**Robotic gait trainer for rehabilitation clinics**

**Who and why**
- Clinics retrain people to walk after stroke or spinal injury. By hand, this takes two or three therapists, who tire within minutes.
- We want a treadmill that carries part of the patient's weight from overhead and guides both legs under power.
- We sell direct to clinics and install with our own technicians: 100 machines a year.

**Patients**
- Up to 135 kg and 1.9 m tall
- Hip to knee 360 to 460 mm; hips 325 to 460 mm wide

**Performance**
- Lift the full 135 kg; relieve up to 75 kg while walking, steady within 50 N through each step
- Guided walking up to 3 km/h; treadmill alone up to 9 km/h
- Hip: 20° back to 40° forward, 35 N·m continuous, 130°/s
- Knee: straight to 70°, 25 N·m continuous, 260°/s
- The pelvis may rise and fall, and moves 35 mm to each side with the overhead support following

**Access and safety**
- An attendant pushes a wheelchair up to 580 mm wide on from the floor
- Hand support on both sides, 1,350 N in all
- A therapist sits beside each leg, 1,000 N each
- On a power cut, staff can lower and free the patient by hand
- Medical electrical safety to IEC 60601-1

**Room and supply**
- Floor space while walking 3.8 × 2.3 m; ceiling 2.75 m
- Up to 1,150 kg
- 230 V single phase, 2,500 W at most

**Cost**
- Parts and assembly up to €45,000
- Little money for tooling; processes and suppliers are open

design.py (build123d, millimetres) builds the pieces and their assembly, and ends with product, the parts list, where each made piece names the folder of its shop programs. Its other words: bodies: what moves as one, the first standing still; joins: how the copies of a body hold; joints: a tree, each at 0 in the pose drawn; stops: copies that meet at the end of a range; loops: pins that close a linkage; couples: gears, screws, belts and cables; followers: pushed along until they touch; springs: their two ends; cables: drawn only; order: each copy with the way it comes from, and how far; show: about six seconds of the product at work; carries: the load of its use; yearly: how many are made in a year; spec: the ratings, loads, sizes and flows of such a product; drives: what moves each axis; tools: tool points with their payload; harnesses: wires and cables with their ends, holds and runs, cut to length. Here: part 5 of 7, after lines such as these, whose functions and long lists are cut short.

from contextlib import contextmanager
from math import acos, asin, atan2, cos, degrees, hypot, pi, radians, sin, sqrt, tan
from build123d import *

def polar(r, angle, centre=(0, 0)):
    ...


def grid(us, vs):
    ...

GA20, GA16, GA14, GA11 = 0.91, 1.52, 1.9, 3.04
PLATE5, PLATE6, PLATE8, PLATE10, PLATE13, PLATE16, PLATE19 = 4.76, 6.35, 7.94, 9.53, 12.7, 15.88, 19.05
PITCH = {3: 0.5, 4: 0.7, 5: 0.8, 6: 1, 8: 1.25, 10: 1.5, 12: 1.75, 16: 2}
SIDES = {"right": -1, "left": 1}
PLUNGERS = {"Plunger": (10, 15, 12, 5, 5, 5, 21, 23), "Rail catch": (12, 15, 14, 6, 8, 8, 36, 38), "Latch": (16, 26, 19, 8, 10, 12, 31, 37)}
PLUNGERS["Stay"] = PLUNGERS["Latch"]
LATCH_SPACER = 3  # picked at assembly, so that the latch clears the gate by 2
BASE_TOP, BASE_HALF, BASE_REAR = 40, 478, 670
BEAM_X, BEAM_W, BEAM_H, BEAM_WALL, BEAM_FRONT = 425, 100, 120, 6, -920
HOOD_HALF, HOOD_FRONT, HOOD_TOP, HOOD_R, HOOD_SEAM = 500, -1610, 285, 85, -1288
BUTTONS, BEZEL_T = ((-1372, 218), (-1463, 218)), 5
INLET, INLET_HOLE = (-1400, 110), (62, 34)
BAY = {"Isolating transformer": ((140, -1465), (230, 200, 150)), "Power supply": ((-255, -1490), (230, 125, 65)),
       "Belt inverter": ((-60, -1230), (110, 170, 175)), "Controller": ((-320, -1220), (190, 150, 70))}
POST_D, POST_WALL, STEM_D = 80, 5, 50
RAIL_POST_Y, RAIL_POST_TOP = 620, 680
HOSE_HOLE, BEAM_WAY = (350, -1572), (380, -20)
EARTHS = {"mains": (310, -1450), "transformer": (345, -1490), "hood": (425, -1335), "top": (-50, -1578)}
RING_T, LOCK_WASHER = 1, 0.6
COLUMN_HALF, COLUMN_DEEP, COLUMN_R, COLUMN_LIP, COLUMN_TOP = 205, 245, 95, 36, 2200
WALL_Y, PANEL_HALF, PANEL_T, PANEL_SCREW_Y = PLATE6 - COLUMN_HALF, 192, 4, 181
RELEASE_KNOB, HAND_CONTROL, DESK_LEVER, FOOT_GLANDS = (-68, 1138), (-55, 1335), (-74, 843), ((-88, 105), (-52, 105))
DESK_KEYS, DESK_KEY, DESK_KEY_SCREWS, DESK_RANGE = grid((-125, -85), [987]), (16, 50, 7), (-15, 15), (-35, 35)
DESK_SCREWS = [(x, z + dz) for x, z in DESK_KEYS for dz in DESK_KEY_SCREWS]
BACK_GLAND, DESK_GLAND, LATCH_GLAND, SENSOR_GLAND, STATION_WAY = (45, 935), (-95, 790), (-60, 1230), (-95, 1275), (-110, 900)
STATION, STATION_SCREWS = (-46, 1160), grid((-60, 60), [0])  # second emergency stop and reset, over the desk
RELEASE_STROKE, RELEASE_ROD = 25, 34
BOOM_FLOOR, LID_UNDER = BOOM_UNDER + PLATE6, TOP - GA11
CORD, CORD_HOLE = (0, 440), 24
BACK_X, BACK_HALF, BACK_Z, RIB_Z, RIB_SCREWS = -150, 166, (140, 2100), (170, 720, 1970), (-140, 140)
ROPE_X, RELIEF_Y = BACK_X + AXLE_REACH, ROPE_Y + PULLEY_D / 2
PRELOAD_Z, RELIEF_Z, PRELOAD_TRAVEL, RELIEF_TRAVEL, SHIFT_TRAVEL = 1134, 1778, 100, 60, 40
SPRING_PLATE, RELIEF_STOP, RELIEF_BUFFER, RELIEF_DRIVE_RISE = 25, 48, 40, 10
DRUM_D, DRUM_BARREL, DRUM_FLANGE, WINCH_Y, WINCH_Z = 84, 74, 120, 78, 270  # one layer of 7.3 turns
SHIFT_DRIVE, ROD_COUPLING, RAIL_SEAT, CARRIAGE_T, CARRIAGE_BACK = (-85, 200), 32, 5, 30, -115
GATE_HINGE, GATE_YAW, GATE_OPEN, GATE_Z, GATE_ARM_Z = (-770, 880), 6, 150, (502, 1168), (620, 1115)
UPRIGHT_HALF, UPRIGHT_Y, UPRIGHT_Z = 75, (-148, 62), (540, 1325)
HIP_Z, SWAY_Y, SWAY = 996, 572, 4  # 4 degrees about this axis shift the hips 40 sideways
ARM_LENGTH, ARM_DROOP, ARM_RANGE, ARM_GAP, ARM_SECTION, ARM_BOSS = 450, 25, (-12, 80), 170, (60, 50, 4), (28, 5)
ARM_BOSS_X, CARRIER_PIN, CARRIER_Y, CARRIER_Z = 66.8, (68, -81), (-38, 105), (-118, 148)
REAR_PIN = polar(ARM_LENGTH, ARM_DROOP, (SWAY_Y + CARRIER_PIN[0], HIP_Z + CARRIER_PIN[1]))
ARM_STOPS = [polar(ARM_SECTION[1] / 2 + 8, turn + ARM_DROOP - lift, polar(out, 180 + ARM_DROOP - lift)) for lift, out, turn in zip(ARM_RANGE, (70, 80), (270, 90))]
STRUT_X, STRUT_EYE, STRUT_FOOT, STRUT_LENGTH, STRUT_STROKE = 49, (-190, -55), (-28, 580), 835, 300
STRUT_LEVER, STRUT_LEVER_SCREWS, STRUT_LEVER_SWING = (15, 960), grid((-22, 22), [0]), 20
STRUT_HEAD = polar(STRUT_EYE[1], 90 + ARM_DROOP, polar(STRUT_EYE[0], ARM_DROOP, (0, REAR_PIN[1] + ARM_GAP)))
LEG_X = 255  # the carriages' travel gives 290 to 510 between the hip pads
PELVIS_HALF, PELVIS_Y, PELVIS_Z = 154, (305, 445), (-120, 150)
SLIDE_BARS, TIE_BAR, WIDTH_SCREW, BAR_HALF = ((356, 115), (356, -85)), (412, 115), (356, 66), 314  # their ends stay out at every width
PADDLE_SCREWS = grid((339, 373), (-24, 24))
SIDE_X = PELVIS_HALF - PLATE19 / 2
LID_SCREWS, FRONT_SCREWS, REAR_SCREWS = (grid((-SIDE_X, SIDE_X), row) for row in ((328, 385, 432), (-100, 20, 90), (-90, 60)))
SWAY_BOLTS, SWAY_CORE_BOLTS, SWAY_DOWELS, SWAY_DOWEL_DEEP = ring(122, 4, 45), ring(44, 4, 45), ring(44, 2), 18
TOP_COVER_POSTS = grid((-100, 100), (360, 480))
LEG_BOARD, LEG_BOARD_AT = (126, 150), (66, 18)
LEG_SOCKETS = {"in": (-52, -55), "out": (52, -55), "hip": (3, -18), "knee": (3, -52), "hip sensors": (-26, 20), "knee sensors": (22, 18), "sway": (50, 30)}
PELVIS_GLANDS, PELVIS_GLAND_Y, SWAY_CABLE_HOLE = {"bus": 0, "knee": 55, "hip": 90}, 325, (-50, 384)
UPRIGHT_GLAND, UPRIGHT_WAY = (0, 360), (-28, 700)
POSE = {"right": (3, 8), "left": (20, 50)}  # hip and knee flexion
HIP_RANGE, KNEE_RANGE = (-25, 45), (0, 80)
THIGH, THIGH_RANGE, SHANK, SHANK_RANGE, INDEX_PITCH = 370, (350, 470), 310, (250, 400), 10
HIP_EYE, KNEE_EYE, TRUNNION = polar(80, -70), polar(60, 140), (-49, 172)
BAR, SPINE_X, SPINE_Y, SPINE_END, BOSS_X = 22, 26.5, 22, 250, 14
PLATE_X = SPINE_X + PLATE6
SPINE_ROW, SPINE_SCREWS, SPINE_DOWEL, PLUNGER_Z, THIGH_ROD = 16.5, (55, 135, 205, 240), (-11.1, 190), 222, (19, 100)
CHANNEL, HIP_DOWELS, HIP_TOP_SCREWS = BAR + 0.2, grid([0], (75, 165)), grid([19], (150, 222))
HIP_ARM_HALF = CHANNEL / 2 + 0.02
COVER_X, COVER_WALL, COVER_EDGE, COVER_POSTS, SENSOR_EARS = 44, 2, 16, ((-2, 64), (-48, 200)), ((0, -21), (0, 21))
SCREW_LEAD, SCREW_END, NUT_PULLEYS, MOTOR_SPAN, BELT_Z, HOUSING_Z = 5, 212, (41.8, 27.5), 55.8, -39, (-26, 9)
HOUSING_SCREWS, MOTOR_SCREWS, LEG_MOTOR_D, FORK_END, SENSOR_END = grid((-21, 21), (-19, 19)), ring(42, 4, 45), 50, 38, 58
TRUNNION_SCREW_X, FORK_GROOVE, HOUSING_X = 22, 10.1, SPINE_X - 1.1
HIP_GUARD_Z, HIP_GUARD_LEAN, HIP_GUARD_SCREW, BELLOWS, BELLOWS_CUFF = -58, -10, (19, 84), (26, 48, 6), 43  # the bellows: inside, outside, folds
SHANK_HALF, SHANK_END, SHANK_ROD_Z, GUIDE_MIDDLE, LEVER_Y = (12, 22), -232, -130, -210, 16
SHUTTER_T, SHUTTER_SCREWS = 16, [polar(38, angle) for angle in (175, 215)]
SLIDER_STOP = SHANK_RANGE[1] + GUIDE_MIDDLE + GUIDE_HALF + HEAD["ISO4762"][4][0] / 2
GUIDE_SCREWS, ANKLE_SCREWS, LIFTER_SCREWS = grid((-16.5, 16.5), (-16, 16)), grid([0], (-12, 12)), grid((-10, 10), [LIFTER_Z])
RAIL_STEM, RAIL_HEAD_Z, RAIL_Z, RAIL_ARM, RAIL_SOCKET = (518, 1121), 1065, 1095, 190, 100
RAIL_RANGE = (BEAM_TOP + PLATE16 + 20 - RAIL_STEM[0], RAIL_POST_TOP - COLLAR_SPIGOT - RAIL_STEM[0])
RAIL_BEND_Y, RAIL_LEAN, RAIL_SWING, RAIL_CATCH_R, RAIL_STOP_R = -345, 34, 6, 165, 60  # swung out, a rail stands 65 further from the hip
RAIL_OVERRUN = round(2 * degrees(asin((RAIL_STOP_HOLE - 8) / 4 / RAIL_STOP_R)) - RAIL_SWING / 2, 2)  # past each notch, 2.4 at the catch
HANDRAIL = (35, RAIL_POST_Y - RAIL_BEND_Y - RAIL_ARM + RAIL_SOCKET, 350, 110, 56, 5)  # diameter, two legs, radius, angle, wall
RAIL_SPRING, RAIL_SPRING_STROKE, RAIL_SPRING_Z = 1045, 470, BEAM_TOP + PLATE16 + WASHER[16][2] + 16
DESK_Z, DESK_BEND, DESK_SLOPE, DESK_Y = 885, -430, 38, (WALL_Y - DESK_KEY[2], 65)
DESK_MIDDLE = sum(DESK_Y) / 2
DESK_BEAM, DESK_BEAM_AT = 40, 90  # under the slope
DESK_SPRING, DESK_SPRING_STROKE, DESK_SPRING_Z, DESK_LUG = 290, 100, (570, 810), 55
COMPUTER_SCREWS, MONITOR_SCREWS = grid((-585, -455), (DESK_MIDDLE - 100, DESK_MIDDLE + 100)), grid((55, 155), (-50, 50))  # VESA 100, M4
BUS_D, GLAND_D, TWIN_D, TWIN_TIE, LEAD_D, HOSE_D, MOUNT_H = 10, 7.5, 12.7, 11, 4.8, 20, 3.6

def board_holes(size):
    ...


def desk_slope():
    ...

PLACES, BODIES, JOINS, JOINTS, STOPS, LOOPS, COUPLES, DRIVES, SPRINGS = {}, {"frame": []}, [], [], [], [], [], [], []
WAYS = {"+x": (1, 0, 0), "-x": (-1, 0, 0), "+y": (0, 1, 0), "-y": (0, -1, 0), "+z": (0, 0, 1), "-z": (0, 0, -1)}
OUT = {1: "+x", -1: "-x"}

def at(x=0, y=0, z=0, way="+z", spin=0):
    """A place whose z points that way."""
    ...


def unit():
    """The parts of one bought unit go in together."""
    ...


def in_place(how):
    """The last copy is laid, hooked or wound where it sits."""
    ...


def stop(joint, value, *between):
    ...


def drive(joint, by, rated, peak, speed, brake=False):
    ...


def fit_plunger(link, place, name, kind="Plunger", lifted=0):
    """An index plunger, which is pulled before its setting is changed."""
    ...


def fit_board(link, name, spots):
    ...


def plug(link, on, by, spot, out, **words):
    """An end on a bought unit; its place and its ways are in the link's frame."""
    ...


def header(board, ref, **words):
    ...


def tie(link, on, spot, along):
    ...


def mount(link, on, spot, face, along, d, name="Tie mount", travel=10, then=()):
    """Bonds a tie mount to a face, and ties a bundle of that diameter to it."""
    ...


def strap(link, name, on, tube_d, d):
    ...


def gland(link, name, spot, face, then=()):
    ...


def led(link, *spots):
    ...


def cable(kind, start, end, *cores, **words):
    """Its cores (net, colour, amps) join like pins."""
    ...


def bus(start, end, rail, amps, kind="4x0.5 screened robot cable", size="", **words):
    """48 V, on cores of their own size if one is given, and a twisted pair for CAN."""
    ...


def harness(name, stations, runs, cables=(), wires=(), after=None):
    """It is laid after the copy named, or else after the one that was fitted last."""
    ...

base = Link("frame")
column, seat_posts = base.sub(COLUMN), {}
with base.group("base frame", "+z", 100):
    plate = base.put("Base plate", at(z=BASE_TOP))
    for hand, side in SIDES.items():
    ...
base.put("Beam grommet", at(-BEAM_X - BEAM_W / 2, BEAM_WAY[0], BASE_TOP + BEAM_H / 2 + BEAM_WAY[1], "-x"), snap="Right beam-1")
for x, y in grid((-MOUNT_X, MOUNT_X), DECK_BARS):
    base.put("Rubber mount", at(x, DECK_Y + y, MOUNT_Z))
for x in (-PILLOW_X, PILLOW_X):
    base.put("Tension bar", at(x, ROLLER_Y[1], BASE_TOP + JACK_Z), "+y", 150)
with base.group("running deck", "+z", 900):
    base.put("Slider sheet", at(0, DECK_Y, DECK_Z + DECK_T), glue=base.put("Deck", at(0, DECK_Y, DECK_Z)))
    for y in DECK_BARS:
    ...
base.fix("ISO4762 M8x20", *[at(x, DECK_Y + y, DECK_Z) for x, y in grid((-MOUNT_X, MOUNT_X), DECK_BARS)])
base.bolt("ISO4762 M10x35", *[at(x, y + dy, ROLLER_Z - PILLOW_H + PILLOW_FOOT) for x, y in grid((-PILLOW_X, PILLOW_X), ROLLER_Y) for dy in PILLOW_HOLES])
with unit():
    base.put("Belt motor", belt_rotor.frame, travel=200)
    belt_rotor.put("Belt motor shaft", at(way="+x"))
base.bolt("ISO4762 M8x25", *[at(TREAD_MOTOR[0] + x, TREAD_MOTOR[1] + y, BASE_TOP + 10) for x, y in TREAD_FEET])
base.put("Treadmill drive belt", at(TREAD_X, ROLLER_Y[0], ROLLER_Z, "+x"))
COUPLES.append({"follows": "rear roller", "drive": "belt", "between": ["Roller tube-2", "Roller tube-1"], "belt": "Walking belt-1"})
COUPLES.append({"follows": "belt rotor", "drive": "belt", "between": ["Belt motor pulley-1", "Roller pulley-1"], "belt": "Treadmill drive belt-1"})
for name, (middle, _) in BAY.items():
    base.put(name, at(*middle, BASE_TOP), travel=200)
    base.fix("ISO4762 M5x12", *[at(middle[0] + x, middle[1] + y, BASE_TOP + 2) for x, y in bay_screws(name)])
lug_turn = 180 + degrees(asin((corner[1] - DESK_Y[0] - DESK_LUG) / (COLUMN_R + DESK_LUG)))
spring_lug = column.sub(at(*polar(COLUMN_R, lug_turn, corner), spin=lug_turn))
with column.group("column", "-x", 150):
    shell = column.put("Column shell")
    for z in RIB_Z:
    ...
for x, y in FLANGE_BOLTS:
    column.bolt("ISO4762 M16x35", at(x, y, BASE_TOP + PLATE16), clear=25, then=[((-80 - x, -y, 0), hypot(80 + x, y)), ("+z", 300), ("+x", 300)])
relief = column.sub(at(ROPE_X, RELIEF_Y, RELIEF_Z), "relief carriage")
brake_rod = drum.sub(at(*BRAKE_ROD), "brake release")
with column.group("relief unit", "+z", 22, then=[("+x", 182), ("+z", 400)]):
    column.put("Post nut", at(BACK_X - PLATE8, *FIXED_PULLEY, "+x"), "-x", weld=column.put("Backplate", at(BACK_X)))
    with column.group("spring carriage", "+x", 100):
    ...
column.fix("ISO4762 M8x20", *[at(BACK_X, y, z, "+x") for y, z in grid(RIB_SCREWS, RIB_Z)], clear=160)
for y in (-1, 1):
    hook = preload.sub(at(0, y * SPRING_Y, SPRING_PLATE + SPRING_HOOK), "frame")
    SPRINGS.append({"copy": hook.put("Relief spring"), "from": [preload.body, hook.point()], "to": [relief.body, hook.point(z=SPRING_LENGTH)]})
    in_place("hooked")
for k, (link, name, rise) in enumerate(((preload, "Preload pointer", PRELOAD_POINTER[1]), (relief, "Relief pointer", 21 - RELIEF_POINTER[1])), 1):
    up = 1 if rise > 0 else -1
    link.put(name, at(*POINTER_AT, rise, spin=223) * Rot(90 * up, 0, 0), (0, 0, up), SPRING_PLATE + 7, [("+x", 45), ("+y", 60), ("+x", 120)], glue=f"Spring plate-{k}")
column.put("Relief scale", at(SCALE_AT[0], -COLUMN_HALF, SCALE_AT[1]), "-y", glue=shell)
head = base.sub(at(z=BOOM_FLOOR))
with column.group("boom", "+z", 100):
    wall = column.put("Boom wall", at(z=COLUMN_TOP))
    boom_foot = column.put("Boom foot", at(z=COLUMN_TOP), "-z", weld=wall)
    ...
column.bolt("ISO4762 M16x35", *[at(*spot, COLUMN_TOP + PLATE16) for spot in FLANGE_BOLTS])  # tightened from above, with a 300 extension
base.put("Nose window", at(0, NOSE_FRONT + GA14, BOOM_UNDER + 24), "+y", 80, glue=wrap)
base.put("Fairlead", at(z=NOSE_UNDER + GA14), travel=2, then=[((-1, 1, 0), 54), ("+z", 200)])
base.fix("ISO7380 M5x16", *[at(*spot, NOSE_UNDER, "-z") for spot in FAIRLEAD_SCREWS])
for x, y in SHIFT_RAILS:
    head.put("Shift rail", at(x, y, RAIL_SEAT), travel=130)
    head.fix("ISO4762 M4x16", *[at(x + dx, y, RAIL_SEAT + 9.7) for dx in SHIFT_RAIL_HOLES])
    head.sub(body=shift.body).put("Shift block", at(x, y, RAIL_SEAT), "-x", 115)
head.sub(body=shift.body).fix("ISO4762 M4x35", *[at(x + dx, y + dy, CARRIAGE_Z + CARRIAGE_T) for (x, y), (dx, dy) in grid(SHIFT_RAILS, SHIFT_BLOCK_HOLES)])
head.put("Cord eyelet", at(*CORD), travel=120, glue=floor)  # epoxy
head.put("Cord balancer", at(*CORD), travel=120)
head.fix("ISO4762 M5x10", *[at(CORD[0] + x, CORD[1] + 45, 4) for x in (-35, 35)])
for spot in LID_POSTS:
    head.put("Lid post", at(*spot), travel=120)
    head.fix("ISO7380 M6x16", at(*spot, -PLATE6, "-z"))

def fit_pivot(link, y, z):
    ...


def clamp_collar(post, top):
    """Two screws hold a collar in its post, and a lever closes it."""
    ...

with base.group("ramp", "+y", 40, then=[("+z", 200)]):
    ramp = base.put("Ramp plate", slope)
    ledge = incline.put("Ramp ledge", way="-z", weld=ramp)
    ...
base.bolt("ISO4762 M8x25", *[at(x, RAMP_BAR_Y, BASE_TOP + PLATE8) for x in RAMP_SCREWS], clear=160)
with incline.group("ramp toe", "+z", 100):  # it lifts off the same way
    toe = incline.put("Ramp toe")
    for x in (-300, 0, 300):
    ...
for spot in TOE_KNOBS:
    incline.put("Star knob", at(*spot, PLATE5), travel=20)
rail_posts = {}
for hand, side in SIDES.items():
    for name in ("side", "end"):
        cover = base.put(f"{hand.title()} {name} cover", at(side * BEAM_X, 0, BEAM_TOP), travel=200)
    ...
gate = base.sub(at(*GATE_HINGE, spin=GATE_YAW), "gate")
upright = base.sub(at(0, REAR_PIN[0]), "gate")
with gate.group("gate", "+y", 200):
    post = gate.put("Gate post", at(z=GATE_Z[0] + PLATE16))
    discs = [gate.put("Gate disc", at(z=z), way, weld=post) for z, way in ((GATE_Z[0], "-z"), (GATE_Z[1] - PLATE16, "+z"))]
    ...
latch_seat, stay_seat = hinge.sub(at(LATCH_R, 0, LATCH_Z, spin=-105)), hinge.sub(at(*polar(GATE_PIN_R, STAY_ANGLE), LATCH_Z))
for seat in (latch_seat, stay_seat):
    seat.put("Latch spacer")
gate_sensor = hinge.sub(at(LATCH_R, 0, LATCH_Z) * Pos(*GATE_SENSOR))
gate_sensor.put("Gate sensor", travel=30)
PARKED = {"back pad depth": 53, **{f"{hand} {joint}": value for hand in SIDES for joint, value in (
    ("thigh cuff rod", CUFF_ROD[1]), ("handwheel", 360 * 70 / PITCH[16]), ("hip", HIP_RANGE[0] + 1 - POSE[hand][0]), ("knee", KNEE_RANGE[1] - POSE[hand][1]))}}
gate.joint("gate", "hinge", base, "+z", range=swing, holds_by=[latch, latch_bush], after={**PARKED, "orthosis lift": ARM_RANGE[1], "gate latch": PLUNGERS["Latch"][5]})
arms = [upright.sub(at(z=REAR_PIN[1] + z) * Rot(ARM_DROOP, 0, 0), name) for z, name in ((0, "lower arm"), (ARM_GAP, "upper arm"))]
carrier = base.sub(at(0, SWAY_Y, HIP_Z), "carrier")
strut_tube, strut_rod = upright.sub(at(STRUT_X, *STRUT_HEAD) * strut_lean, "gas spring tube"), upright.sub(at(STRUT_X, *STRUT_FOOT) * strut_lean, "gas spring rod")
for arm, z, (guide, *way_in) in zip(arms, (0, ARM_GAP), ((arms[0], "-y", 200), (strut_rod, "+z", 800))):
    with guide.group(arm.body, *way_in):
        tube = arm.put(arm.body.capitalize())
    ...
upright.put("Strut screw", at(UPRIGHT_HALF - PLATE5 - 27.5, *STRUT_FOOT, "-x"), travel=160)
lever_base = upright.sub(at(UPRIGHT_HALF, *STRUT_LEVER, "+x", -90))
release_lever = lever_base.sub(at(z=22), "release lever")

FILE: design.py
with unit():
    pair = lever_base.put("Release lever base"), release_lever.put("Release lever")
lever_base.fix("ISO7380 M5x10", *[at(*spot, 4) for spot in STRUT_LEVER_SCREWS])
release_lever.joint("lift release", "hinge", gate, "-x", range=[0, STRUT_LEVER_SWING], holds_by=pair)
for limit, (y, z) in zip(ARM_RANGE, ARM_STOPS):
    stop("orthosis lift", limit, "Lower arm-1", fit_pivot(upright, y, REAR_PIN[1] + z))
with carrier.group("carrier", "-y", 100):
    channel = carrier.put("Carrier")
    for z, way in ((CARRIER_Z[0], "-z"), (CARRIER_Z[1] - PLATE19, "+z")):
        carrier.put("Carrier end", at(z=z), way, weld=channel)
for z in (0, ARM_GAP):
    fit_pivot(carrier, CARRIER_PIN[0], CARRIER_PIN[1] + z)
arms[0].joint("orthosis lift", "hinge", gate, "-x", range=ARM_RANGE, holds_by=strut, after={**PARKED, "lift release": STRUT_LEVER_SWING})
arms[1].joint("upper arm", "hinge", gate, "-x")
carrier.joint("carrier", "hinge", arms[0], "+x", (0, *CARRIER_PIN))
strut_rod.joint("gas spring foot", "hinge", gate, "+x")
strut_span = hypot(STRUT_HEAD[0] - STRUT_FOOT[0], STRUT_HEAD[1] - STRUT_FOOT[1])
strut_tube.joint("gas spring", "slide", strut_rod, "+z", range=[STRUT_LENGTH - STRUT_STROKE - strut_span, STRUT_LENGTH - strut_span])
LOOPS.append({"between": ["upper arm", "carrier"], "at": carrier.point(0, CARRIER_PIN[0], CARRIER_PIN[1] + ARM_GAP), "axis": [1, 0, 0]})
LOOPS.append({"between": [strut_tube.body, "upper arm"], "at": strut_tube.point(), "axis": [1, 0, 0]})

# Pelvis
pelvis = base.sub(at(z=HIP_Z), "pelvis")
hip_slides = {hand: pelvis.sub(at(side * LEG_X), f"{hand} hip carrier") for hand, side in SIDES.items()}
leg_boards = {hand: pelvis.sub(at(side * LEG_BOARD_AT[0], PELVIS_Y[1], LEG_BOARD_AT[1], "-y")) for hand, side in SIDES.items()}
with pelvis.group("pelvis", "-y", 150):
    bottom = pelvis.put("Pelvis bottom", at(z=PELVIS_Z[0]))
    pelvis.put("Gate bush", at(0, SWAY_Y, PELVIS_Z[0] - PLATE13, "-z"), press=bottom)
    cheeks = [pelvis.put("Pelvis side", at(side * SIDE_X)) for side in SIDES.values()]
    pelvis.fix("ISO4762 M6x25", *[at(*spot, PELVIS_Z[0] - PLATE13, "-z") for spot in LID_SCREWS])
    for spot in (*SLIDE_BARS, TIE_BAR):
        pelvis.put("Slide bar", at(0, *spot, "+x"), travel=480, glue=cheeks)  # retaining compound
    pelvis.put("Pelvis top", at(z=PELVIS_Z[1]))
    pelvis.fix("ISO4762 M6x25", *[at(*spot, PELVIS_Z[1] + PLATE13) for spot in LID_SCREWS])
    for (hand, side), cheek in zip(SIDES.items(), cheeks):
        block = hip_slides[hand].sub(at(-side * (HIP_ARM_HALF + 25)))
        wheel = pelvis.sub(at(side * PELVIS_HALF, *WIDTH_SCREW, OUT[side]), f"{hand} handwheel")
        with block.group(f"{hand} hip carriage", OUT[side], 170):
            carriage = block.put("Hip carriage")
            for spot in SLIDE_BARS:
                block.put("Slide bush", at(0, *spot, OUT[side]), press=carriage)
            nut = block.put("Width nut", at(0, *WIDTH_SCREW, OUT[side]), press=carriage)
            spindle = wheel.put("Width screw", travel=120)
        end_plate = pelvis.put("Bar end plate", at(side * (BAR_HALF + PLATE13 / 2)), OUT[side])
        pelvis.fix("ISO4762 M6x25", *[at(side * (BAR_HALF + PLATE13), *spot, OUT[side]) for spot in (SLIDE_BARS[0], TIE_BAR)])
        wheel.put("Handwheel", at(z=BAR_HALF - PELVIS_HALF + 13))
        wheel.fix("ISO2338 4x24", at(-12 * side, 0, BAR_HALF - PELVIS_HALF + 20, OUT[side]), press=spindle)
        span = [round(x + HIP_ARM_HALF - LEG_X, 2) for x in (PELVIS_HALF + 50, BAR_HALF)]
        wheel.joint(wheel.body, "hinge", pelvis, "-z", range=[360 * x / PITCH[16] for x in span])
        block.joint(f"{hand} width", "slide", pelvis, OUT[side], (0, *SLIDE_BARS[0]), range=span)
        COUPLES.append({"follows": f"{hand} width", "drive": wheel.body, "ratio": PITCH[16] / 360, "between": [nut, spindle]})
        stop(f"{hand} width", span[0], carriage, cheek)
        stop(f"{hand} width", span[1], carriage, end_plate)
    with pelvis.group("leg boards", "+y", 60):
        pelvis.put("Pelvis rear", at(0, PELVIS_Y[1]))
        for link in leg_boards.values():
            fit_board(link, "Leg drive board", board_holes(LEG_BOARD))
    pelvis.fix("ISO7380 M6x16", *[at(x, PELVIS_Y[1] + PLATE6, z, "+y") for x, z in REAR_SCREWS])
carrier.put("Sway pin", at(z=CARRIER_Z[0] - 20, way="-z"))
carrier.fix("ISO2338 8x30", *[at(*spot, CARRIER_Z[1] - SWAY_DOWEL_DEEP) for spot in SWAY_DOWELS], clear=10, press="Carrier end-2")
pelvis_top = pelvis.sub(at(z=PELVIS_Z[1] + PLATE13))
with unit():
    sway_drive = pelvis_top.put("Sway drive", at(0, SWAY_Y)), carrier.put("Sway drive output", at(z=PELVIS_Z[1] + PLATE13))
pelvis_top.fix("ISO4762 M8x20", *[at(x, SWAY_Y + y, 10) for x, y in SWAY_BOLTS])
carrier.fix("ISO4762 M6x70", *[at(*spot, PELVIS_Z[1] + PLATE13 + 44) for spot in SWAY_CORE_BOLTS], clear=30)
pelvis.joint("pelvis sway", "hinge", carrier, "+z", (0, SWAY_Y, 0), range=[-SWAY, SWAY])
drive("pelvis sway", sway_drive, 137, 330, 20)
pelvis_top.put("Cord post", at(*CORD))
for spot in TOP_COVER_POSTS:
    pelvis_top.put("Long spacer", at(*spot))


def fit_screw_drive(name, joint, link, eye, lever, flexion, span):
    """Motor, belt, turning ball nut, screw, force sensor and fork, pinned to the link's lever."""
    def eye_at(angle):
        place = joint.frame.inverse() * link.frame * Rot(angle * WAYS[flexion][0], 0, 0) * Pos(0, *eye)
        return TRUNNION[0] - place.position.Y, TRUNNION[1] - place.position.Z
    across, along = eye_at(0)
    housing = joint.sub(at(0, *TRUNNION) * Rot(degrees(atan2(-across, along)), 0, 0), f"{name} drive")
    screw, nut = housing.sub(at(z=-hypot(across, along)), f"{name} screw"), housing.sub(body=f"{name} nut")
    rotor, low = housing.sub(at(0, -MOTOR_SPAN), f"{name} rotor"), HOUSING_Z[0]
    with housing.group(housing.body, "+z", 40):
        block = housing.put("Nut housing")
        for side in (1, -1):
            housing.put("Trunnion pin", at(side * 18.5, way=OUT[side]), travel=22, press=block)
            housing.fix("ISO4026 M4x4", at(side * TRUNNION_SCREW_X, 0, HOUSING_Z[1]))  # with thread locker
        with unit():
            housing.put("Nut bearing outer", at(z=low), "-z", press=block)
            inner = nut.put("Nut bearing inner", at(z=low))
        housing.put("Motor plate", at(z=low), "-z")
        housing.fix("ISO7380 M4x12", *[at(*spot, low - PLATE5, "-z") for spot in HOUSING_SCREWS])
        ball_nut = nut.put("Ball nut", travel=70, press=inner)
        large = nut.put("Nut pulley", at(z=BELT_Z), "-z")
        nut.put("Shaft nut", at(z=BELT_Z - 7, way="-z"))  # with thread locker
        with unit():
            motor = housing.put("Leg motor", at(0, -MOTOR_SPAN, low)), rotor.put("Leg motor rotor", at(z=low))
        housing.fix("ISO7380 M4x12", *[at(x, y - MOTOR_SPAN, low - PLATE5, "-z") for x, y in MOTOR_SCREWS])
        small = rotor.put("Leg motor pulley", at(z=BELT_Z), "-z", glue=motor[1])
        belt = housing.put("Leg belt", at(z=BELT_Z))
        in_place("wound")
        spindle = screw.put("Ball screw", travel=190)  # its collar is the hard stop of flexion
        if eye == HIP_EYE:
            with housing.group(f"{name} guard", "-z", 200):
                seat = housing.sub(at(z=HIP_GUARD_Z), joint.body)
                bellows = seat.put(f"{name.capitalize()} bellows", way="-z", glue=joint.put("Hip guard"))
            SPRINGS.append({"copy": bellows, "from": [joint.body, seat.point()], "to": [screw.body, screw.point(z=BELLOWS_CUFF)]})
        sensor = screw.put("Drive force sensor", way="-z")  # thread locker at both ends
        fork = screw.put("Drive fork", way="-z")
    pin = screw.put("Fork pin", at(way="+x"), travel=28, press=fork)
    screw.fix("DIN6799 8", at(FORK_GROOVE, way="+x", spin=90), at(-FORK_GROOVE, way="-x", spin=90), clear=15, way="-y", snap=pin)
    housing.joint(housing.body, "hinge", joint, "+x")
    screw.joint(screw.body, "slide", housing, "-z", range=sorted(round(hypot(*eye_at(a)) - hypot(across, along), 2) for a in span))
    nut.joint(nut.body, "hinge", housing, "+z", (0, 0, low + 9))
    rotor.joint(rotor.body, "hinge", housing, "+z")
    LOOPS.append({"between": [screw.body, link.body], "at": screw.point(), "axis": [1, 0, 0]})
    COUPLES.append({"follows": nut.body, "drive": screw.body, "ratio": 360 / SCREW_LEAD, "between": [ball_nut, spindle], "unit": True})
    COUPLES.append({"follows": rotor.body, "drive": nut.body, "between": [small, large], "belt": belt})
    return {"housing": housing, "screw": screw, "motor": motor, "sensor": sensor}


def fit_joint(name, joint, link, lever, eye, flexion, span, fit_bar):
    """A hip or knee: axle and bearings go on the link, and the two halves of the spine close over them, the bar and the drive."""
    axle = link.put("Joint axle", at(way="+x"), press=lever)
    link.put("Needle bearing", at(0, *eye, "+x"), press=lever)
    parts = fit_screw_drive(name, joint, link, eye, lever, flexion, span)
    turning = joint.sub(body=link.body)
    for side in (-1, 1):
        with unit():
            outer = joint.put("Joint bearing outer", at(side * BOSS_X, way=OUT[side]))
            turning.put("Joint bearing inner", at(side * BOSS_X, way=OUT[side]), press=axle)
        spine = parts["spine", side] = joint.put("Joint spine", at(spin=90 - 90 * side), OUT[side], press=outer)
        if side < 0:
            parts.update(fit_bar(spine))
        with joint.group(f"{name} plate {OUT[side]}", OUT[side], 30):
            parts[side] = joint.put("Joint plate", at(side * (SPINE_X + PLATE6 / 2)))
            joint.put("Trunnion bush", at(side * SPINE_X, *TRUNNION, OUT[-side]), press=parts[side])
    for side in (-1, 1):
        joint.fix("ISO7380 M5x45", *[at(side * PLATE_X, side * SPINE_ROW, z, OUT[side]) for z in SPINE_SCREWS])
        for spot in COVER_POSTS:
            joint.put("Cover spacer", at(side * PLATE_X, *spot, OUT[side]))
    with unit():
        parts["potentiometer"] = joint.put("Joint potentiometer", at(PLATE_X), "+x")
        turning.put("Potentiometer shaft", at(PLATE_X, way="+x"), glue=axle)
    joint.fix("ISO7380 M3x6", *[at(PLATE_X + 1.5, *spot, "+x") for spot in SENSOR_EARS])
    link.joint(name, "hinge", joint, flexion, range=span)
    return {**parts, "joint": joint, "spine": spine}


def fit_thigh_bar(spine):
    """It slides in the knee's spine, as far as a dowel lets it."""
    dowel, = thigh.fix("ISO2338 5x50", at(-25, *SPINE_DOWEL, "+x"), press=spine)
    return {"dowel": dowel, "bar": upper.put("Thigh bar", way="+x")}


def fit_hip_arm(spine):
    with hip.group(f"{slide.body} arm", "+x", 60):
        arm = slide.put("Hip arm", Rot(0, 90 - 90 * side, 0))
        hip.fix("ISO2338 8x50", *[at(-25, *spot, "+x") for spot in HIP_DOWELS], press=arm)
    return {"bar": arm}


# Legs, built from the shank upward
AXES, THIGHS, SHANKS, ANKLES, ROD_SEATS = {}, {}, {}, {}, {}

for hand, side in SIDES.items():
    (hip_angle, knee_angle), out, slide = POSE[hand], OUT[side], hip_slides[hand]
    hip = slide.sub(Rot(90, 0, 0) * Rot(0, 180, 0))
    upper = slide.sub(Rot(-hip_angle, 0, 0), f"{hand} thigh bar")
    thigh = THIGHS[hand] = upper.sub(at(z=-THIGH), f"{hand} thigh")
    shank = SHANKS[hand] = thigh.sub(Rot(knee_angle, 0, 0), f"{hand} shank")
    ankle = ANKLES[hand] = shank.sub(at(z=-SHANK), f"{hand} shank slider")
    with slide.group(f"{hand} leg", "-y", 100):
        link = shank.put("Shank link")
        for face in (-1, 1):
            shank.put("Knee shutter", at(face * (SHANK_HALF[0] + SHUTTER_T / 2)), OUT[face])
            shank.fix("ISO7380 M4x25", *[at(face * (SHANK_HALF[0] + SHUTTER_T), *spot, OUT[face]) for spot in SHUTTER_SCREWS])  # with thread locker
        slider = ankle.put("Shank slider", at(side * (SHANK_HALF[0] + 6)), out)
        guide = shank.put("Shank guide", at(side * SHANK_HALF[0], 0, GUIDE_MIDDLE, out))
        shank.fix("ISO7380 M5x45", *[at(side * (SHANK_HALF[0] + 27.5), y, GUIDE_MIDDLE + z, out) for y, z in GUIDE_SCREWS])
        clamp = ankle.put("Ankle clamp", way=OUT[-side])
        ROD_SEATS[hand] = link, clamp
        ankle.fix("ISO4762 M6x30", *[at(side * (SHANK_HALF[0] + 12), *spot, out) for spot in ANKLE_SCREWS])
        end_screw, = ankle.fix("ISO4762 M4x10", at(side * (SHANK_HALF[0] + 12), 0, SLIDER_STOP, out))
        shank_pin = fit_plunger(shank, at(side * (SHANK_HALF[0] + 27.5), 0, GUIDE_MIDDLE, out), f"{hand} shank catch")
        knee = AXES[f"{hand} knee"] = fit_joint(f"{hand} knee", thigh, shank, link, KNEE_EYE, "+x", [a - knee_angle for a in KNEE_RANGE], fit_thigh_bar)
        thigh_pin = fit_plunger(thigh, at(side * SPINE_X, 0, PLUNGER_Z, out), f"{hand} thigh catch")
        AXES[f"{hand} hip"] = fit_joint(f"{hand} hip", hip, upper, knee["bar"], HIP_EYE, "-x", [a - hip_angle for a in HIP_RANGE], fit_hip_arm)
        hip.fix("ISO7380 M4x8", *[at(x * HIP_GUARD_SCREW[0], -SPINE_Y - GA16, HIP_GUARD_SCREW[1], "-y") for x in (-1, 1)])
    slide.fix("ISO4762 M8x30", *[at(side * 2.5, *spot, out) for spot in PADDLE_SCREWS], clear=30)
    for joint, link, on, limits, drawn, pair, ends in (("thigh length", thigh, upper, THIGH_RANGE, THIGH, (thigh_pin, knee["bar"]), [(knee["dowel"], knee["bar"])] * 2),
                                                       ("shank length", ankle, shank, SHANK_RANGE, SHANK, (shank_pin, slider), [(clamp, link), (end_screw, guide)])):
        link.joint(f"{hand} {joint}", "slide", on, "-z", range=[x - drawn for x in limits], holds_by=pair, after={f"{hand} {joint.split()[0]} catch": 5})
        for limit, between in zip(limits, ends):
            stop(f"{hand} {joint}", limit - drawn, *between)
    drive(f"{hand} hip", AXES[f"{hand} hip"]["motor"], 51, 280, 150)  # 151 to 1, at 85 %
    drive(f"{hand} knee", knee["motor"], 38, 160, 300)  # 113 to 1, at 85 %

# Handrails: each stem slides on a gas spring, and its head swings out for wide hips
for hand, side in SIDES.items():
    post = base.sub(at(side * BEAM_X, RAIL_POST_Y))
    riser, rail = post.sub(body=f"{hand} rail stem"), post.sub(body=f"{hand} handrail")
    index = riser.sub(at(z=RAIL_HEAD_Z, spin=side * RAIL_SWING / 2))
    with riser.group(riser.body, "+z", 500):
        stem = riser.put("Rail stem", at(z=RAIL_STEM[0]))
        riser.put("Stem plug", at(z=RAIL_STEM[1]), weld=stem)
        index_plate = index.put("Index plate", travel=80, weld=stem)
        collar = post.put("Post collar", at(z=RAIL_POST_TOP), "-z", 200)
        with unit():
            riser.put("Rail spring tube", at(z=RAIL_STEM[1] - 25), "-z", 600)
            post.put("Rail spring rod", at(z=RAIL_SPRING_Z), rests=rail_posts[hand][2])
        guide = riser.put("Stem guide", at(z=RAIL_STEM[0]), "-z", 380, glue=stem)
    lever = clamp_collar(post, RAIL_POST_TOP)
    bend = at(0, RAIL_BEND_Y - RAIL_POST_Y, RAIL_Z, spin=180) * Rot(0, side * RAIL_LEAN - 90, 0)
    with rail.group(f"{hand} rail head", "+z", 70):
        rail_head = rail.put("Rail head", at(z=RAIL_HEAD_Z))
        dowel, = rail.fix("ISO2338 8x30", at(0, -RAIL_STOP_R, RAIL_HEAD_Z + 17, "-z"), press=rail_head)
        with rail.group(rail.body, "-y", 110):
            tube = rail.put("Handrail", bend, glue=rail_head)  # retaining compound
            rail.put("Rail plug", bend * Rot(0, 0, -HANDRAIL[4]) * at(0, HANDRAIL[2], 0, "+y"), glue=tube)
            if hand == "right":
                with unit():
                    rail.put("Emergency stop box", at(0, -RAIL_POST_Y - 20, RAIL_Z), "+y", 700, clamp=tube)
                    rail.put("Emergency stop button", at(0, -RAIL_POST_Y - 20, RAIL_Z + 55))
        rail.fix("ISO4026 M8x12", at(0, RAIL_SOCKET / 2 - RAIL_ARM, RAIL_Z - HANDRAIL[0] / 2 - 12, "-z"))
    riser.put("Stem cap", at(z=RAIL_STEM[1] + PLATE6, way="-z"), "+z")
    riser.fix("ISO10642 M8x20", at(z=RAIL_STEM[1] + PLATE6), clear=100, then=[("-y", 800)])
    catch = fit_plunger(index, at(0, -RAIL_CATCH_R, -PLATE16, "-z"), f"{hand} rail catch", "Rail catch")
    swing = [-RAIL_OVERRUN, RAIL_SWING + RAIL_OVERRUN]
    riser.joint(f"{hand} rail height", "slide", base, "+z", (0, 0, RAIL_POST_TOP), range=RAIL_RANGE, holds_by=[collar, stem])
    rail.joint(f"{hand} rail swing", "hinge", riser, (0, 0, side), (0, 0, RAIL_Z), range=swing, holds_by=[catch, rail_head], after={f"{hand} rail catch": PLUNGERS["Rail catch"][5]})
    stop(f"{hand} rail height", RAIL_RANGE[0], guide, rail_posts[hand][1])
    stop(f"{hand} rail height", RAIL_RANGE[1], guide, collar)
    for angle in swing:
        stop(f"{hand} rail swing", angle, dowel, index_plate)

# Therapist's desk, and the fittings on the column's side
desk_slide = column.sub(body="desk")
desk, desk_spring = desk_slide.sub(at(z=DESK_Z)), spring_lug.sub(at(DESK_LUG, spin=90 - lug_turn), "desk")
with column.group("desk", "+z", 5, then=[("-y", 300)]):
    cheek = desk_slide.put("Desk cheek", at(0, DESK_Y[0]))
    beam = desk.put("Desk beam", desk_slope() * Pos(DESK_BEAM_AT, 0, -PLATE5 - DESK_BEAM / 2), "+y", weld=cheek)
    desk_spring.put("Desk lug", at(-DESK_LUG, 0, DESK_SPRING_Z[1]), "+x", weld=cheek)
    desk.put("Desk shelf", weld=[cheek, beam])
    with unit():
        desk_spring.put("Desk spring tube", at(z=DESK_SPRING_Z[1]), "-z")
        desk_spring.sub(body="frame").put("Desk spring rod", at(z=DESK_SPRING_Z[0]), rests=column_lug)
    desk.put("Touch screen", desk_slope())
    desk.fix("ISO7380 M4x12", *[desk_slope() * at(*spot, -PLATE5, "-z") for spot in MONITOR_SCREWS])
    desk.put("Therapist computer", at(z=-PLATE5), "-z")
    desk.fix("ISO7380 M4x12", *[at(*spot) for spot in COMPUTER_SCREWS])
for x, z in DESK_KEYS:
    key = desk_slide.put("Desk key", at(x, WALL_Y, z), "+y", 12, [("+x", -40 - x), ("+y", 40), ("+x", 100)])
slide = desk_slide.put("Desk slide", at(0, WALL_Y), "+y", 12, [("+x", 45), ("-z", 60), ("+y", 40), ("+x", 150)])
desk_slide.fix("ISO7380 M8x25", *[at(x, DESK_Y[0] - PLATE10, z, "-y") for x, z in DESK_SCREWS], white=True)
desk_clamp = column.sub(at(DESK_LEVER[0], -COLUMN_HALF, DESK_LEVER[1], "-y"))
desk_clamp.put("Slot nut", at(z=-PLATE6 - PLATE10, spin=90), "-z", 40, [("+x", 100)])
desk_clamp.put("Lever boss")
desk_clamp.put("Post lever", at(z=15, spin=-140))
desk_slide.joint("desk height", "slide", column, "+z", (DESK_KEYS[0][0], WALL_Y, DESK_KEYS[0][1]), range=DESK_RANGE, holds_by=[slide, shell])
for end in DESK_RANGE:
    stop("desk height", end, key, shell)
desk.put("Keyboard", at(-520, DESK_MIDDLE), rests="Desk shelf-1")
release = column.sub(at(RELEASE_KNOB[0], -COLUMN_HALF, RELEASE_KNOB[1], "-y"), "release knob")
with unit():
    pair = release.sub(body="frame").put("Knob guide"), release.put("Ball knob")
# Pulled, the knob lifts the winch's brake, and the patient sinks against the lowering resistor; the brake's spring draws it back
for link, between in ((release, pair), (brake_rod, ("Winch motor-1", "Brake release-1"))):
    link.joint(link.body, "slide", column, "+z", range=[0, RELEASE_STROKE], holds_by="hand")
    for end in (0, RELEASE_STROKE):
        stop(link.body, end, *between)
COUPLES.append({"follows": brake_rod.body, "drive": release.body, "ratio": 1, "cable": True})
station = column.sub(at(-COLUMN_DEEP, *STATION, "-x", 90))
with unit():
    station.put("Desk stop box")
    station.put("Desk stop button", at(-22, 0, 40))
station.fix("ISO7380 M5x10", *[at(*spot, 4) for spot in STATION_SCREWS])
hand_control = column.sub(at(HAND_CONTROL[0], -COLUMN_HALF, HAND_CONTROL[1], "-y"))
with hand_control.group("hand control", "+z", 60):
    hand_control.put("Holding magnet", way="-z", glue=hand_control.put("Hand control"), magnet=shell)

# Wiring of the drive bay
TRANSFORMER, SUPPLY, INVERTER, CONTROLLER = (f"{name}-1" for name in BAY)
LINK = (("CANH", "white", 0.1), ("CANL", "blue", 0.1), ("GND", "black", 0.1), ("RELAY1", "brown", 0.002), ("RELAY2", "grey", 0.002))


def mains(amps):
    return cable("3x1.5 cable", "from", "to", ("L_ISOLATED", "brown", amps), ("N_ISOLATED", "blue", amps), ("PE", "green-yellow", 0))


def earth_screw(standard, place):
    base.put("Earth lock washer", place * Pos(0, 0, RING_T), travel=10)
    return base.fix(standard, place * Pos(0, 0, RING_T + LOCK_WASHER))[0]


def earth_ring(name, out):
    """A ring terminal on the base plate, under a screw of its own, where the paint is masked."""
    screw = earth_screw("ISO4762 M5x12", at(*EARTHS[name], BASE_TOP))
    return plug(base, screw, "ring M5", (*EARTHS[name], BASE_TOP), out, row="+z")


hood_earth, top_earth = earth_ring("hood", "+x"), earth_ring("top", "-x")
harness("Transformer earth", {"base": earth_ring("transformer", "-x"), "case": plug(base, TRANSFORMER, "ferrule", (255, -1490, 70), "+x")},
        [["base", 85, "case"]], wires=[["PE", "base.1", "case.1", "1.5 mm2 green-yellow"]])
harness("Mains", {"inlet": plug(base, "Mains inlet-1", "spade 6.3", (HOOD_HALF - 35, *INLET), "-x", row="+y", pitch=13),
                  "tie": mount(base, plate, (370, -1420, BASE_TOP), "+z", "-x", 6.5),
                  "transformer": plug(base, TRANSFORMER, "ferrule", (255, -1425, 100), "+x", row="+y", pitch=8),
                  "earth": earth_ring("mains", "+x")},
        [{"via": ["inlet", 145, "tie", 130, "transformer"], "cover": "sleeve"}, ["tie", 62, "earth"]],
        wires=[["L", "inlet.1", "transformer.1", "1.5 mm2 brown", 11], ["N", "inlet.2", "transformer.2", "1.5 mm2 blue", 11], ["PE", "inlet.3", "earth.1", "1.5 mm2 green-yellow"]])
harness("Supply feed", {"from": plug(base, TRANSFORMER, "pluggable 5.08 3", (25, -1520, 80), "-x", row="+y"),
                        "to": plug(base, SUPPLY, "pluggable 5.08 3", (-140, -1480, 80), "+x", row="+y")}, [["from", 160, "to"]], [mains(7.2)])
harness("Inverter feed", {"from": plug(base, TRANSFORMER, "pluggable 5.08 3", (25, -1430, 80), "-x", row="+y"),
                          "to": plug(base, INVERTER, "pluggable 5.08 3", (-85, -1315, 80), "-y", row="+x")}, [["from", 166, "to"]], [mains(7.5)])
harness("Belt motor", {"inverter": plug(base, INVERTER, "pluggable 5.08 4", (-30, -1145, 200), "+y", row="+x"), "motor": plug(base, "Belt motor-1", "M17 4", (143, -1221.3, 196), "+y")},
        [["inverter", 265, *led(base, (55, -1075, 205)), "motor"]],
        [cable("4x1.5 screened cable", "inverter", "motor", ("U", "brown", 7), ("V", "black", 7), ("W", "grey", 7), ("PE", "green-yellow", 0))])
harness("Belt encoder", {"inverter": plug(base, INVERTER, "pluggable 3.81 4", (-80, -1145, 200), "+y", row="+x"), "motor": plug(base, "Belt motor-1", "M12 4", (177, -1221.3, 196), "+y")},
        [["inverter", 395, *led(base, (55, -1045, 210)), "motor"]],
        [cable("4x0.14 screened cable", "inverter", "motor", ("ENCODER_5V", "red", 0.1), ("ENCODER_0V", "black", 0.1), ("DATA+", "white", 0.01), ("DATA-", "blue", 0.01))])
harness("Inverter link", {"controller": plug(base, CONTROLLER, "pluggable 3.81 3", (-225, -1220, 85), "+x", row="+y"),
                          "inverter": plug(base, INVERTER, "pluggable 3.81 3", (-115, -1220, 115), "-x", row="+y")}, [["controller", 100, "inverter"]],
        [cable("3x0.25 screened cable", "controller", "inverter", *LINK[:3])])
harness("Controller supply", {"supply": plug(base, SUPPLY, "ferrule", (-240, -1427.5, 80), "+y", row="+x", pitch=8),
                              "controller": plug(base, CONTROLLER, "pluggable 5.08 2", (-290, -1295, 80), "-y", row="+x")}, [{"via": ["supply", 135, "controller"], "cover": "twisted"}],
        wires=[["+48V", "supply.1", "controller.1", "2.5 mm2 red", 1], ["GND", "supply.2", "controller.2", "2.5 mm2 black", 1]])
harness("Buttons", {"controller": plug(base, CONTROLLER, "pluggable 3.81 4", (-340, -1295, 90), "-y", row="+x"), "fork": {"at": base.point(-360, -1390, 170), "along": base.way((0, -1, 1))},
                    **{name: plug(base, f"Push button-{k}", "spade 2.8", (40 - BEZEL_T - HOOD_HALF, *spot), "+x", row="+z", pitch=9) for k, (name, spot) in enumerate(zip(("on", "off"), BUTTONS), 1)}},
        [{"via": ["controller", 130, "fork"], "cover": "sleeve"}, ["fork", 130, "on"], ["fork", 160, "off"]],
        wires=[[f"{name.upper()}_{pin}", f"controller.{k}", f"{name}.{pin}", "AWG20 white", 0.01] for k, (name, pin) in enumerate(grid(("on", "off"), (1, 2)), 1)])
screen_holds = {"inverter": mount(base, INVERTER, (-60, -1315, 195), "-y", "+x", 10), "transformer": mount(base, TRANSFORMER, (200, -1470, 190), "+z", (3, -2, 0), HOSE_D)}

# Wiring of the column
STOP = "Stop board-1"
harness("Trunk", {"supply": plug(base, SUPPLY, "ferrule", (-370, -1470, 75), "-x", row="+y", pitch=10), "controller": plug(base, CONTROLLER, "pluggable 3.81 5", (-395, -1145, 70), "+y", row="+x"),
                  "inverter": plug(base, INVERTER, "pluggable 3.81 4", (-95, -1145, 70), "+y", row="+x"), "floor": mount(base, plate, (-250, -1070, BASE_TOP), "+z", "-x", LEAD_D),
                  "bay": mount(base, plate, (-455, -1300, BASE_TOP), "+z", "+y", 9), "beam": mount(base, plate, (-BEAM_X, -1010, BASE_TOP), "+z", "+y", 13),
                  "foot": mount(column, plate, (65, -75, BASE_TOP), "+z", "-x", 13, travel=300), "wall": mount(column, shell, (-70, WALL_Y, 380), "+y", "+z", 13),
                  "power": header(STOP, "J6"), "link": header(STOP, "J10"), "torque off": header(STOP, "J11")},
        [["supply", 225, *led(base, (-440, -1430, 65)), "bay", 295, "beam"], ["controller", 135, "beam"], ["inverter", 195, "floor", 215, "beam"],
         {"via": ["beam", 1530, *led(base, (-BEAM_X, BEAM_FRONT, 57), (-BEAM_X, 250, 55), (-472, BEAM_WAY[0], 70)), "foot", 430, *led(column, (-30, -100, 110), (-55, -175, 280)), "wall"], "cover": "braid"},
         ["wall", 240, *led(column, (-75, -180, 530), (-85, -150, 560)), "power"], ["wall", 185, *led(column, (-85, -165, 495)), "link"], ["wall", 160, "torque off"]],
        [cable("5x0.25 screened cable", "controller", "link", *LINK),
         cable("4x0.25 cable", "inverter", "torque off", ("STO1_OUT", "brown", 0.01), ("STO1_IN", "white", 0.01), ("STO2_OUT", "blue", 0.01), ("STO2_IN", "black", 0.01))],
        [["GND", "supply.1", "power.1", "AWG12 silicone black", 28], ["+48V", "supply.2", "power.2", "AWG12 silicone red", 28]])
harness("Rope drives", {"shift out": header(STOP, "J1"), "relief out": header(STOP, "J2"),
                        **{f"wall {k}": mount(column, shell, (-40, WALL_Y, z), "+y", "+z", d) for k, (z, d) in enumerate(((680, 10.5), (985, 10.5), (1290, 10.5), (1595, 6.2), (1900, 6.2)), 1)},
                        "boom": mount(column, floor, (200, 30, BOOM_FLOOR), "+z", "+x", 6.2),
                        "relief": plug(column, "Relief drive-1", "M12 4", (ROPE_X + 30, RELIEF_Y, RELIEF_Z - 250), "+x", exit="-y"), "shift": plug(head, "Shift drive-1", "M12 4", (-310, SHIFT_DRIVE[1] + 30, 35), "+y")},
        [["shift out", 265, *led(column, (-58, -138, 505), (-45, -175, 600)), "wall 1"], ["relief out", 285, *led(column, (-50, -115, 505), (-35, -165, 600)), "wall 1"],
         ["wall 1", 307, "wall 2", 307, "wall 3", 307, "wall 4", 307, "wall 5", 795, *led(column, (-90, -20, 2120), (-95, 15, 2230), (20, 30, 2355)), "boom", 220, "shift"], ["wall 3", 320, "relief"]],
        [bus("shift out", "shift", "SHIFT_48V", 2), bus("relief out", "relief", "RELIEF_48V", 3)])
harness("Preload drive", {"board": header(STOP, "J3"), "drive": plug(column, "Preload drive-1", "M12 4", (ROPE_X + 30, RELIEF_Y, 750), "+x", exit="-z")},
        [["board", 325, *led(column, (-55, -80, 520)), "drive"]], [bus("board", "drive", "PRELOAD_48V", 1)])
harness("Winch", {"board": header(STOP, "J5"), "drive": plug(column, "Winch motor-1", "M12 4", (-42, 15, WINCH_Z + 60), "+z")}, [["board", 165, "drive"]], [bus("board", "drive", "WINCH_48V", 2)])
harness("Rope force", {"sensor": plug(relief, "Rope force sensor-1", "M8 3", (20, 0, SPRING_PLATE + 15), "+x", exit="+y"),
                       "drive": plug(column, "Relief drive-1", "M8 3", (ROPE_X + 30, RELIEF_Y, RELIEF_Z - 120), "+x", exit="+y")}, [["sensor", 335, *led(column, (-62, 100, RELIEF_Z - 40)), "drive"]],
        [cable("3x0.14 screened robot cable", "sensor", "drive", ("SENSOR_5V", "brown", 0.02), ("SENSOR_0V", "blue", 0.02), ("ROPE_FORCE", "black", 0.01))])
harness("Desk", {"board": header(STOP, "J7", fitted_in_place=True), "gland": gland(column, "Cable gland", (-COLUMN_DEEP, *DESK_GLAND), "-x"),
                 "computer": plug(desk, "Therapist computer-1", "M12 4", (-465, DESK_GLAND[0], -88 - PLATE5), "-z")},
        [["board", 445, *led(column, (-70, -140, 600), (-75, -105, 740)), "gland", 310, "computer"]], [bus("board", "computer", "DESK_48V", 2, "4x0.75 screened cable")])
harness("Desk stop", {"board": header(STOP, "J12", fitted_in_place=True), "plate": mount(column, "Backplate-1", (BACK_X, -145, 820), "+x", "+z", 5.6),
                      "box": plug(station, "Desk stop box-1", "mould", (0, 0, 0), "-z")},
        [["board", 185, "plate", 390, *led(column, *[(BACK_X + x, STATION_WAY[0], STATION_WAY[1] - x / 2) for x in (12, -18)], (-195, -70, 1020)), "box"]],
        [cable("6x0.25 cable", "board", "box", *[(net, colour, 0.03) for net, colour in
                                                 (("STOP1", "white"), ("CHAIN1", "brown"), ("STOP2", "green"), ("CHAIN2", "yellow"), ("RESET", "grey"), ("READY", "pink"))])])
harness("Gate latch", {"sensor": plug(latch_seat, "Latch body-1", "mould", (24, 0, LATCH_SPACER + 4), "+x"),
                       "gland": gland(column, "Small gland", (LATCH_GLAND[0], COLUMN_HALF, LATCH_GLAND[1]), "+y"),
                       "drive": plug(column, "Preload drive-1", "M8 3", (ROPE_X + 30, RELIEF_Y, 975), "+x", exit="+y", fitted_in_place=True, keyed="label")},
        [["sensor", 150, "gland", 375, *led(column, (-50, 130, 1100)), "drive"]],
        [cable("3x0.25 white cable", "sensor", "drive", ("SENSOR_5V", "brown", 0.01), ("SENSOR_0V", "blue", 0.01), ("PIN_HOME", "black", 0.01), d=LEAD_D)])
harness("Gate sensor", {"sensor": plug(gate_sensor, "Gate sensor-1", "mould", (0, 0, 12), "+z"),
                        "gland": gland(column, "Small gland", (SENSOR_GLAND[0], COLUMN_HALF, SENSOR_GLAND[1]), "+y"),
                        "wall": mount(column, shell, (-40, -WALL_Y, 1080), "-y", "-z", LEAD_D),
                        "drive": plug(column, "Preload drive-1", "M8 3", (ROPE_X + 30, RELIEF_Y, 940), "+x", exit="+y", fitted_in_place=True, keyed="label")},
        [["sensor", 175, "gland", 235, "wall", 270, "drive"]],
        [cable("3x0.25 white cable", "sensor", "drive", ("SENSOR_5V", "brown", 0.01), ("SENSOR_0V", "blue", 0.01), ("GATE_HOME", "black", 0.01), d=LEAD_D)])
harness("Touch screen", {"computer": plug(desk, "Therapist computer-1", "USB-C", (-435, -160, -50), "+x", row="+y"), "screen": plug(desk.sub(desk_slope()), "Touch screen-1", "USB-C", (202, -115, 15), "+x", row="+y", exit="-z")},
        [["computer", 300, "screen"]], [{"kind": "USB cable", "d": 4, "from": "computer", "to": "screen", "amps": 2}])


def foot_way(k, y):
    return {"plate": mount(column, "Backplate-1", (BACK_X, y, 382), "+x", "+z", LEAD_D), "gland": gland(column, "Small gland", (FOOT_GLANDS[k][0], -COLUMN_HALF, FOOT_GLANDS[k][1]), "-y")}


harness("Hand control", {"board": header(STOP, "J9", fitted_in_place=True), **foot_way(0, -95), "control": plug(hand_control, "Hand control-1", "mould", (0, -87.5, 10), "-y")},
        [["board", 203, *led(column, (-100, -20, 515), (-112, -24, 460)), "plate", 357, *led(column, (-115, -95, 170)), "gland",
          1390, *led(column, (-80, -275, 40), (-25, -290, 60), (-10, -250, 400), (-25, -225, 1000)), "control"]],
        [bus("board", "control", "CONTROL_48V", 0.05, "4x0.14 white screened cable")])
harness("Emergency stop", {"board": header(STOP, "J8", fitted_in_place=True), **foot_way(1, -63), "hose": {"at": column.point(-20, -262, 160), "along": column.way((3, 0, 5))},
                           "post": strap(base.sub(at(-BEAM_X, RAIL_POST_Y, RAIL_POST_TOP - 30)), "Post strap", rail_posts["right"][0], POST_D, 11.4),
                           "rail": tie(base, "Handrail-1", (-BEAM_X - (HANDRAIL[0] + LEAD_D) / 2, 250, RAIL_Z), "-y"),
                           "box": plug(base, "Emergency stop box-1", "M8 4", (-BEAM_X - 20, 30, RAIL_Z + 25), "+y")},
        [["board", 233, *led(column, (-85, -15, 535), (-95, -12, 470)), "plate", 390, *led(column, (-90, -80, 190)), "gland", 92, "hose"],
         {"via": ["hose", 645, *led(column, (30, -215, 270)), "post"], "cover": "conduit 8"},
         ["post", 725, *led(base, (-BEAM_X - 25, 520, 730), (-BEAM_X - 60, 420, 800)), "rail", 195, "box"]],
        [cable("4x0.25 white cable", "board", "box", *[(net, colour, 0.03) for net, colour in (("CONTROL_48V", "brown"), ("STOP1", "white"), ("CONTROL_48V", "blue"), ("STOP2", "black"))])])

# Wiring of the gate and the pelvis
RIGHT_BOARD, LEFT_BOARD, SMALL_MOUNT = "Leg drive board-1", "Leg drive board-2", "Small tie mount"
SCREEN_DRAIN = ("GND", "screen", 0)
LEG_AMPS = 5  # at the motor's rated torque; 27 at its peak


def pelvis_gland(name, side=1):
    return gland(pelvis, "Bus gland" if name == "bus" else "Twin gland", (side * PELVIS_GLANDS[name], PELVIS_GLAND_Y, PELVIS_Z[0] - PLATE13), "-z")


harness("Gate", {"column": header(STOP, "J4", fitted_in_place=True), "drive": mount(column, "Preload drive-1", (-95, RELIEF_Y + 30, 780), "+y", "+z", BUS_D, then=[("+y", 200)]),  # through the column's front
                 "back": gland(column, "Bus gland", (-COLUMN_DEEP, *BACK_GLAND), "-x", [("-z", 200), ("-y", 400)]), "post": mount(gate, "Gate post-1", (-35, 0, 725), "-x", "-z", BUS_D),
                 **{f"arm {k}": mount(gate, "Gate arm-1", (x, 30, GATE_ARM_Z[0]), "+y", "+x", BUS_D) for k, x in enumerate((160, 480), 1)},
                 "upright": gland(upright, "Bus gland", (UPRIGHT_GLAND[0], UPRIGHT_Y[0], UPRIGHT_Z[0] + UPRIGHT_GLAND[1]), "-y"),
                 "pelvis": pelvis_gland("bus"), "board": header(LEFT_BOARD, "J1", fitted_in_place=True)},
        [["column", 380, *led(column, (-50, -45, 520), (-60, 5, 650)), "drive", 290, *led(column, (-100, 35, 890)), "back", 305, *led(column, (-335, 30, 868)), "post", 300, *led(gate, (-25, 50, 648)), "arm 1", 322, "arm 2",
          540, *led(upright, (-UPRIGHT_HALF, *UPRIGHT_WAY), (-5, -55, 810)), "upright", 755, *led(base, (0, 650, 760), (0, 420, 700)), "pelvis", 155, "board"]],
        [bus("column", "board", "PELVIS_48V>+48V", 18, "4x1.5 grey screened robot cable", "AWG12", d=BUS_D)])
harness("Board link", {"left": header(LEFT_BOARD, "J2"), "right": header(RIGHT_BOARD, "J1")}, [{"via": ["left", 345, *led(pelvis, (105, 375, 5), (0, 385, -5), (-105, 375, 5)), "right"], "cover": "twisted"}],
        wires=[[net, f"left.{k}", f"right.{k}", size, amps] for k, (net, size, amps) in enumerate((("+48V", "AWG14 silicone red", 11.2), ("GND", "AWG14 silicone black", 11.2), ("CANH", "AWG16 white", 0.1), ("CANL", "AWG16 blue", 0.1)), 1)])
harness("Sway drive", {"board": header(RIGHT_BOARD, "J7"), "drive": plug(pelvis_top, sway_drive[0], "M12 power 4", (*polar(53, -105, (0, SWAY_Y)), 36), (*polar(1, -105), 0))},
        [["board", 290, *led(pelvis, (*SWAY_CABLE_HOLE, 140)), "drive"]], [bus("board", "drive", "SWAY_48V", 4.2, "4x1 screened cable")])

def wire_joint(name, board, sockets, holds, way):
    """A hip or knee has a screened cable for its motor and another for its sensors; each screen ends on a ground pin of the board.
    The jackets end on the motor, and the cores part there: the motor's go round one side, those of encoder, potentiometer and force sensor round the other.
    At the board each of the motor's cores is spliced to two tails of one length, so that two contacts share its peak current."""
    parts, net = AXES[name], name.split()[1].upper()
    joint, motor, case = parts["joint"], parts["housing"].sub(at(0, -MOTOR_SPAN, HOUSING_Z[0])), parts["motor"][0]
    lane = -(LEG_MOTOR_D + TWIN_TIE) / 2 - MOUNT_H
    seat = leg_boards[name.split()[0]].sub(at(*LEG_SOCKETS[net.lower()]))
    stations = {**{end: header(board, ref, fitted_in_place=True) for end, (ref, _) in sockets.items()}, **holds,
                "splices": {"by": "splice", "body": seat.body, "at": seat.point(0, -17, 80), "along": seat.way((0, 1, -1)), "row": seat.way("+x"), "pitch": 4},
                "case": strap(motor.sub(at(z=92)), "Motor strap", case, LEG_MOTOR_D, TWIN_TIE),
                **{f"{end} strip": {"by": "strip", "body": motor.body, "at": motor.point(x, lane, 62), "along": motor.way("-z")} for end, x in zip(sockets, (-3.5, 3.5))},
                "fork": {"at": motor.point(24, -20, 46), "along": motor.way((2, 3, 0))},
                "motor": plug(motor, case, "solder", (-LEG_MOTOR_D / 2, 0, 98), "-x", row="+y", pitch=6), "encoder": plug(motor, case, "JST PH 4", (16, 0, 116), "+x", row="+y"),
                "ear": mount(joint, parts[1], (PLATE_X, -36, 143), "+x", (0, 1, -1), 2.6, SMALL_MOUNT), "plate": mount(joint, parts[1], (PLATE_X, -13, 84), "+x", "-z", 2.6, SMALL_MOUNT),
                "spine": mount(joint, parts["spine"], (12, -SPINE_Y, 54), "-y", "-x", 2, SMALL_MOUNT),
                "angle": plug(joint, parts["potentiometer"], "solder", (PLATE_X + 4, -11, 0), "-y", row="+z", pitch=3),
                "force": plug(parts["screw"], parts["sensor"], "lead", (-12, 0, FORK_END + 2), "-x", row="+y", pitch=1.2)}
    entry = [["gland", *way, "case"]]
    if net == "KNEE":  # a black sleeve bushes the cables where they enter the thigh's cover
        stations["bush"] = {"at": motor.point(0, lane, 136), "along": motor.way("-z"), "body": motor.body}
        entry = [["gland", *way, "bush"], {"via": ["bush", 44, "case"], "cover": "shrink"}]
    runs = [*[[end, *inside, "gland"] for end, (_, inside) in sockets.items()], *entry,
            ["case", 30, "power strip"], {"via": ["power strip", 100, *led(motor, (-26, -20, 55)), "motor"], "cover": "twisted"},
            ["case", 30, "signal strip", 36, "fork", 115, "ear", 68, "plate", 100, "angle"], ["fork", 86, "encoder"],
            ["plate", 58, "spine"], {"via": ["spine", 92, "force"], "cover": "twisted"}]
    power = cable("2x1.5 grey screened robot cable", "splices", "power strip", (f"{net}_MA", "red", LEG_AMPS), SCREEN_DRAIN, (f"{net}_MB", "blue", LEG_AMPS))
    cores = (("+5V", "orange", 0.1), ("GND", "black", 0.1), (f"{net}_FORCE", "green", 0.01), (f"{net}_ANGLE", "yellow", 0.01), (f"{net}_A", "white", 0.01), (f"{net}_B", "brown", 0.01))
    onward = (["encoder.1", "angle.1", "force.1"], ["encoder.2", "angle.3", "force.2"], ["force.3"], ["angle.2"], ["encoder.3"], ["encoder.4"])
    wires = [[core, pins[1] if k == 2 else f"signal strip.{n}", pin, f"0.14 mm2 flex {colour}", amps]
             for n, ((core, colour, amps), pins) in enumerate(zip(cores, onward), 1) for k, pin in enumerate(pins)]
    for lead, core, terminal, contacts, size in ((f"{net}_MA", 1, 1, (2, 3), "1.5 mm2 flex red"), (f"{net}_MB", 3, 2, (5, 6), "1.5 mm2 flex blue")):
        wires.append([lead, f"power strip.{core}", f"motor.{terminal}", size, LEG_AMPS])
        wires += [[lead, f"power.{pin}", f"splices.{core}", size, LEG_AMPS / 2] for pin in contacts]
    wires.append(["GND", "power.1", "splices.2", "1.5 mm2 flex black", 0])
    harness(name.capitalize(), stations, runs, [power, cable("6x0.14 grey screened robot cable", "signal", "signal strip", *cores, SCREEN_DRAIN)], wires)


# Wiring of the legs: the knee's cables run along the top of the hip, and loop over to the thigh
for (hand, side), board in zip(SIDES.items(), (RIGHT_BOARD, LEFT_BOARD)):
    hip, spine = AXES[f"{hand} hip"]["joint"], AXES[f"{hand} hip"]["spine"]
    wire_joint(f"{hand} hip", board, {"power": ("J3", [45, "splices", 140]), "signal": ("J4", [235])}, {"gland": pelvis_gland("hip", side)},
               [440, *led(pelvis, (side * 140, 360, -265), (side * 235, 365, -200))])
    wire_joint(f"{hand} knee", board, {"power": ("J5", [45, "splices", 103]), "signal": ("J6", [230])},
               {"gland": pelvis_gland("knee", side), **{end: mount(hip, spine, (0, SPINE_Y, z), "+y", "-z", TWIN_TIE, SMALL_MOUNT) for end, z in (("rear", 225), ("front", 60))}},
               [720, *led(pelvis, (side * 130, 400, -290), (side * 250, 425, -130), (side * 278, 400, 10), (side * 272, 330, 30)), "rear", 166, "front", 335, *led(hip_slides[hand], (0, -120, 35))])
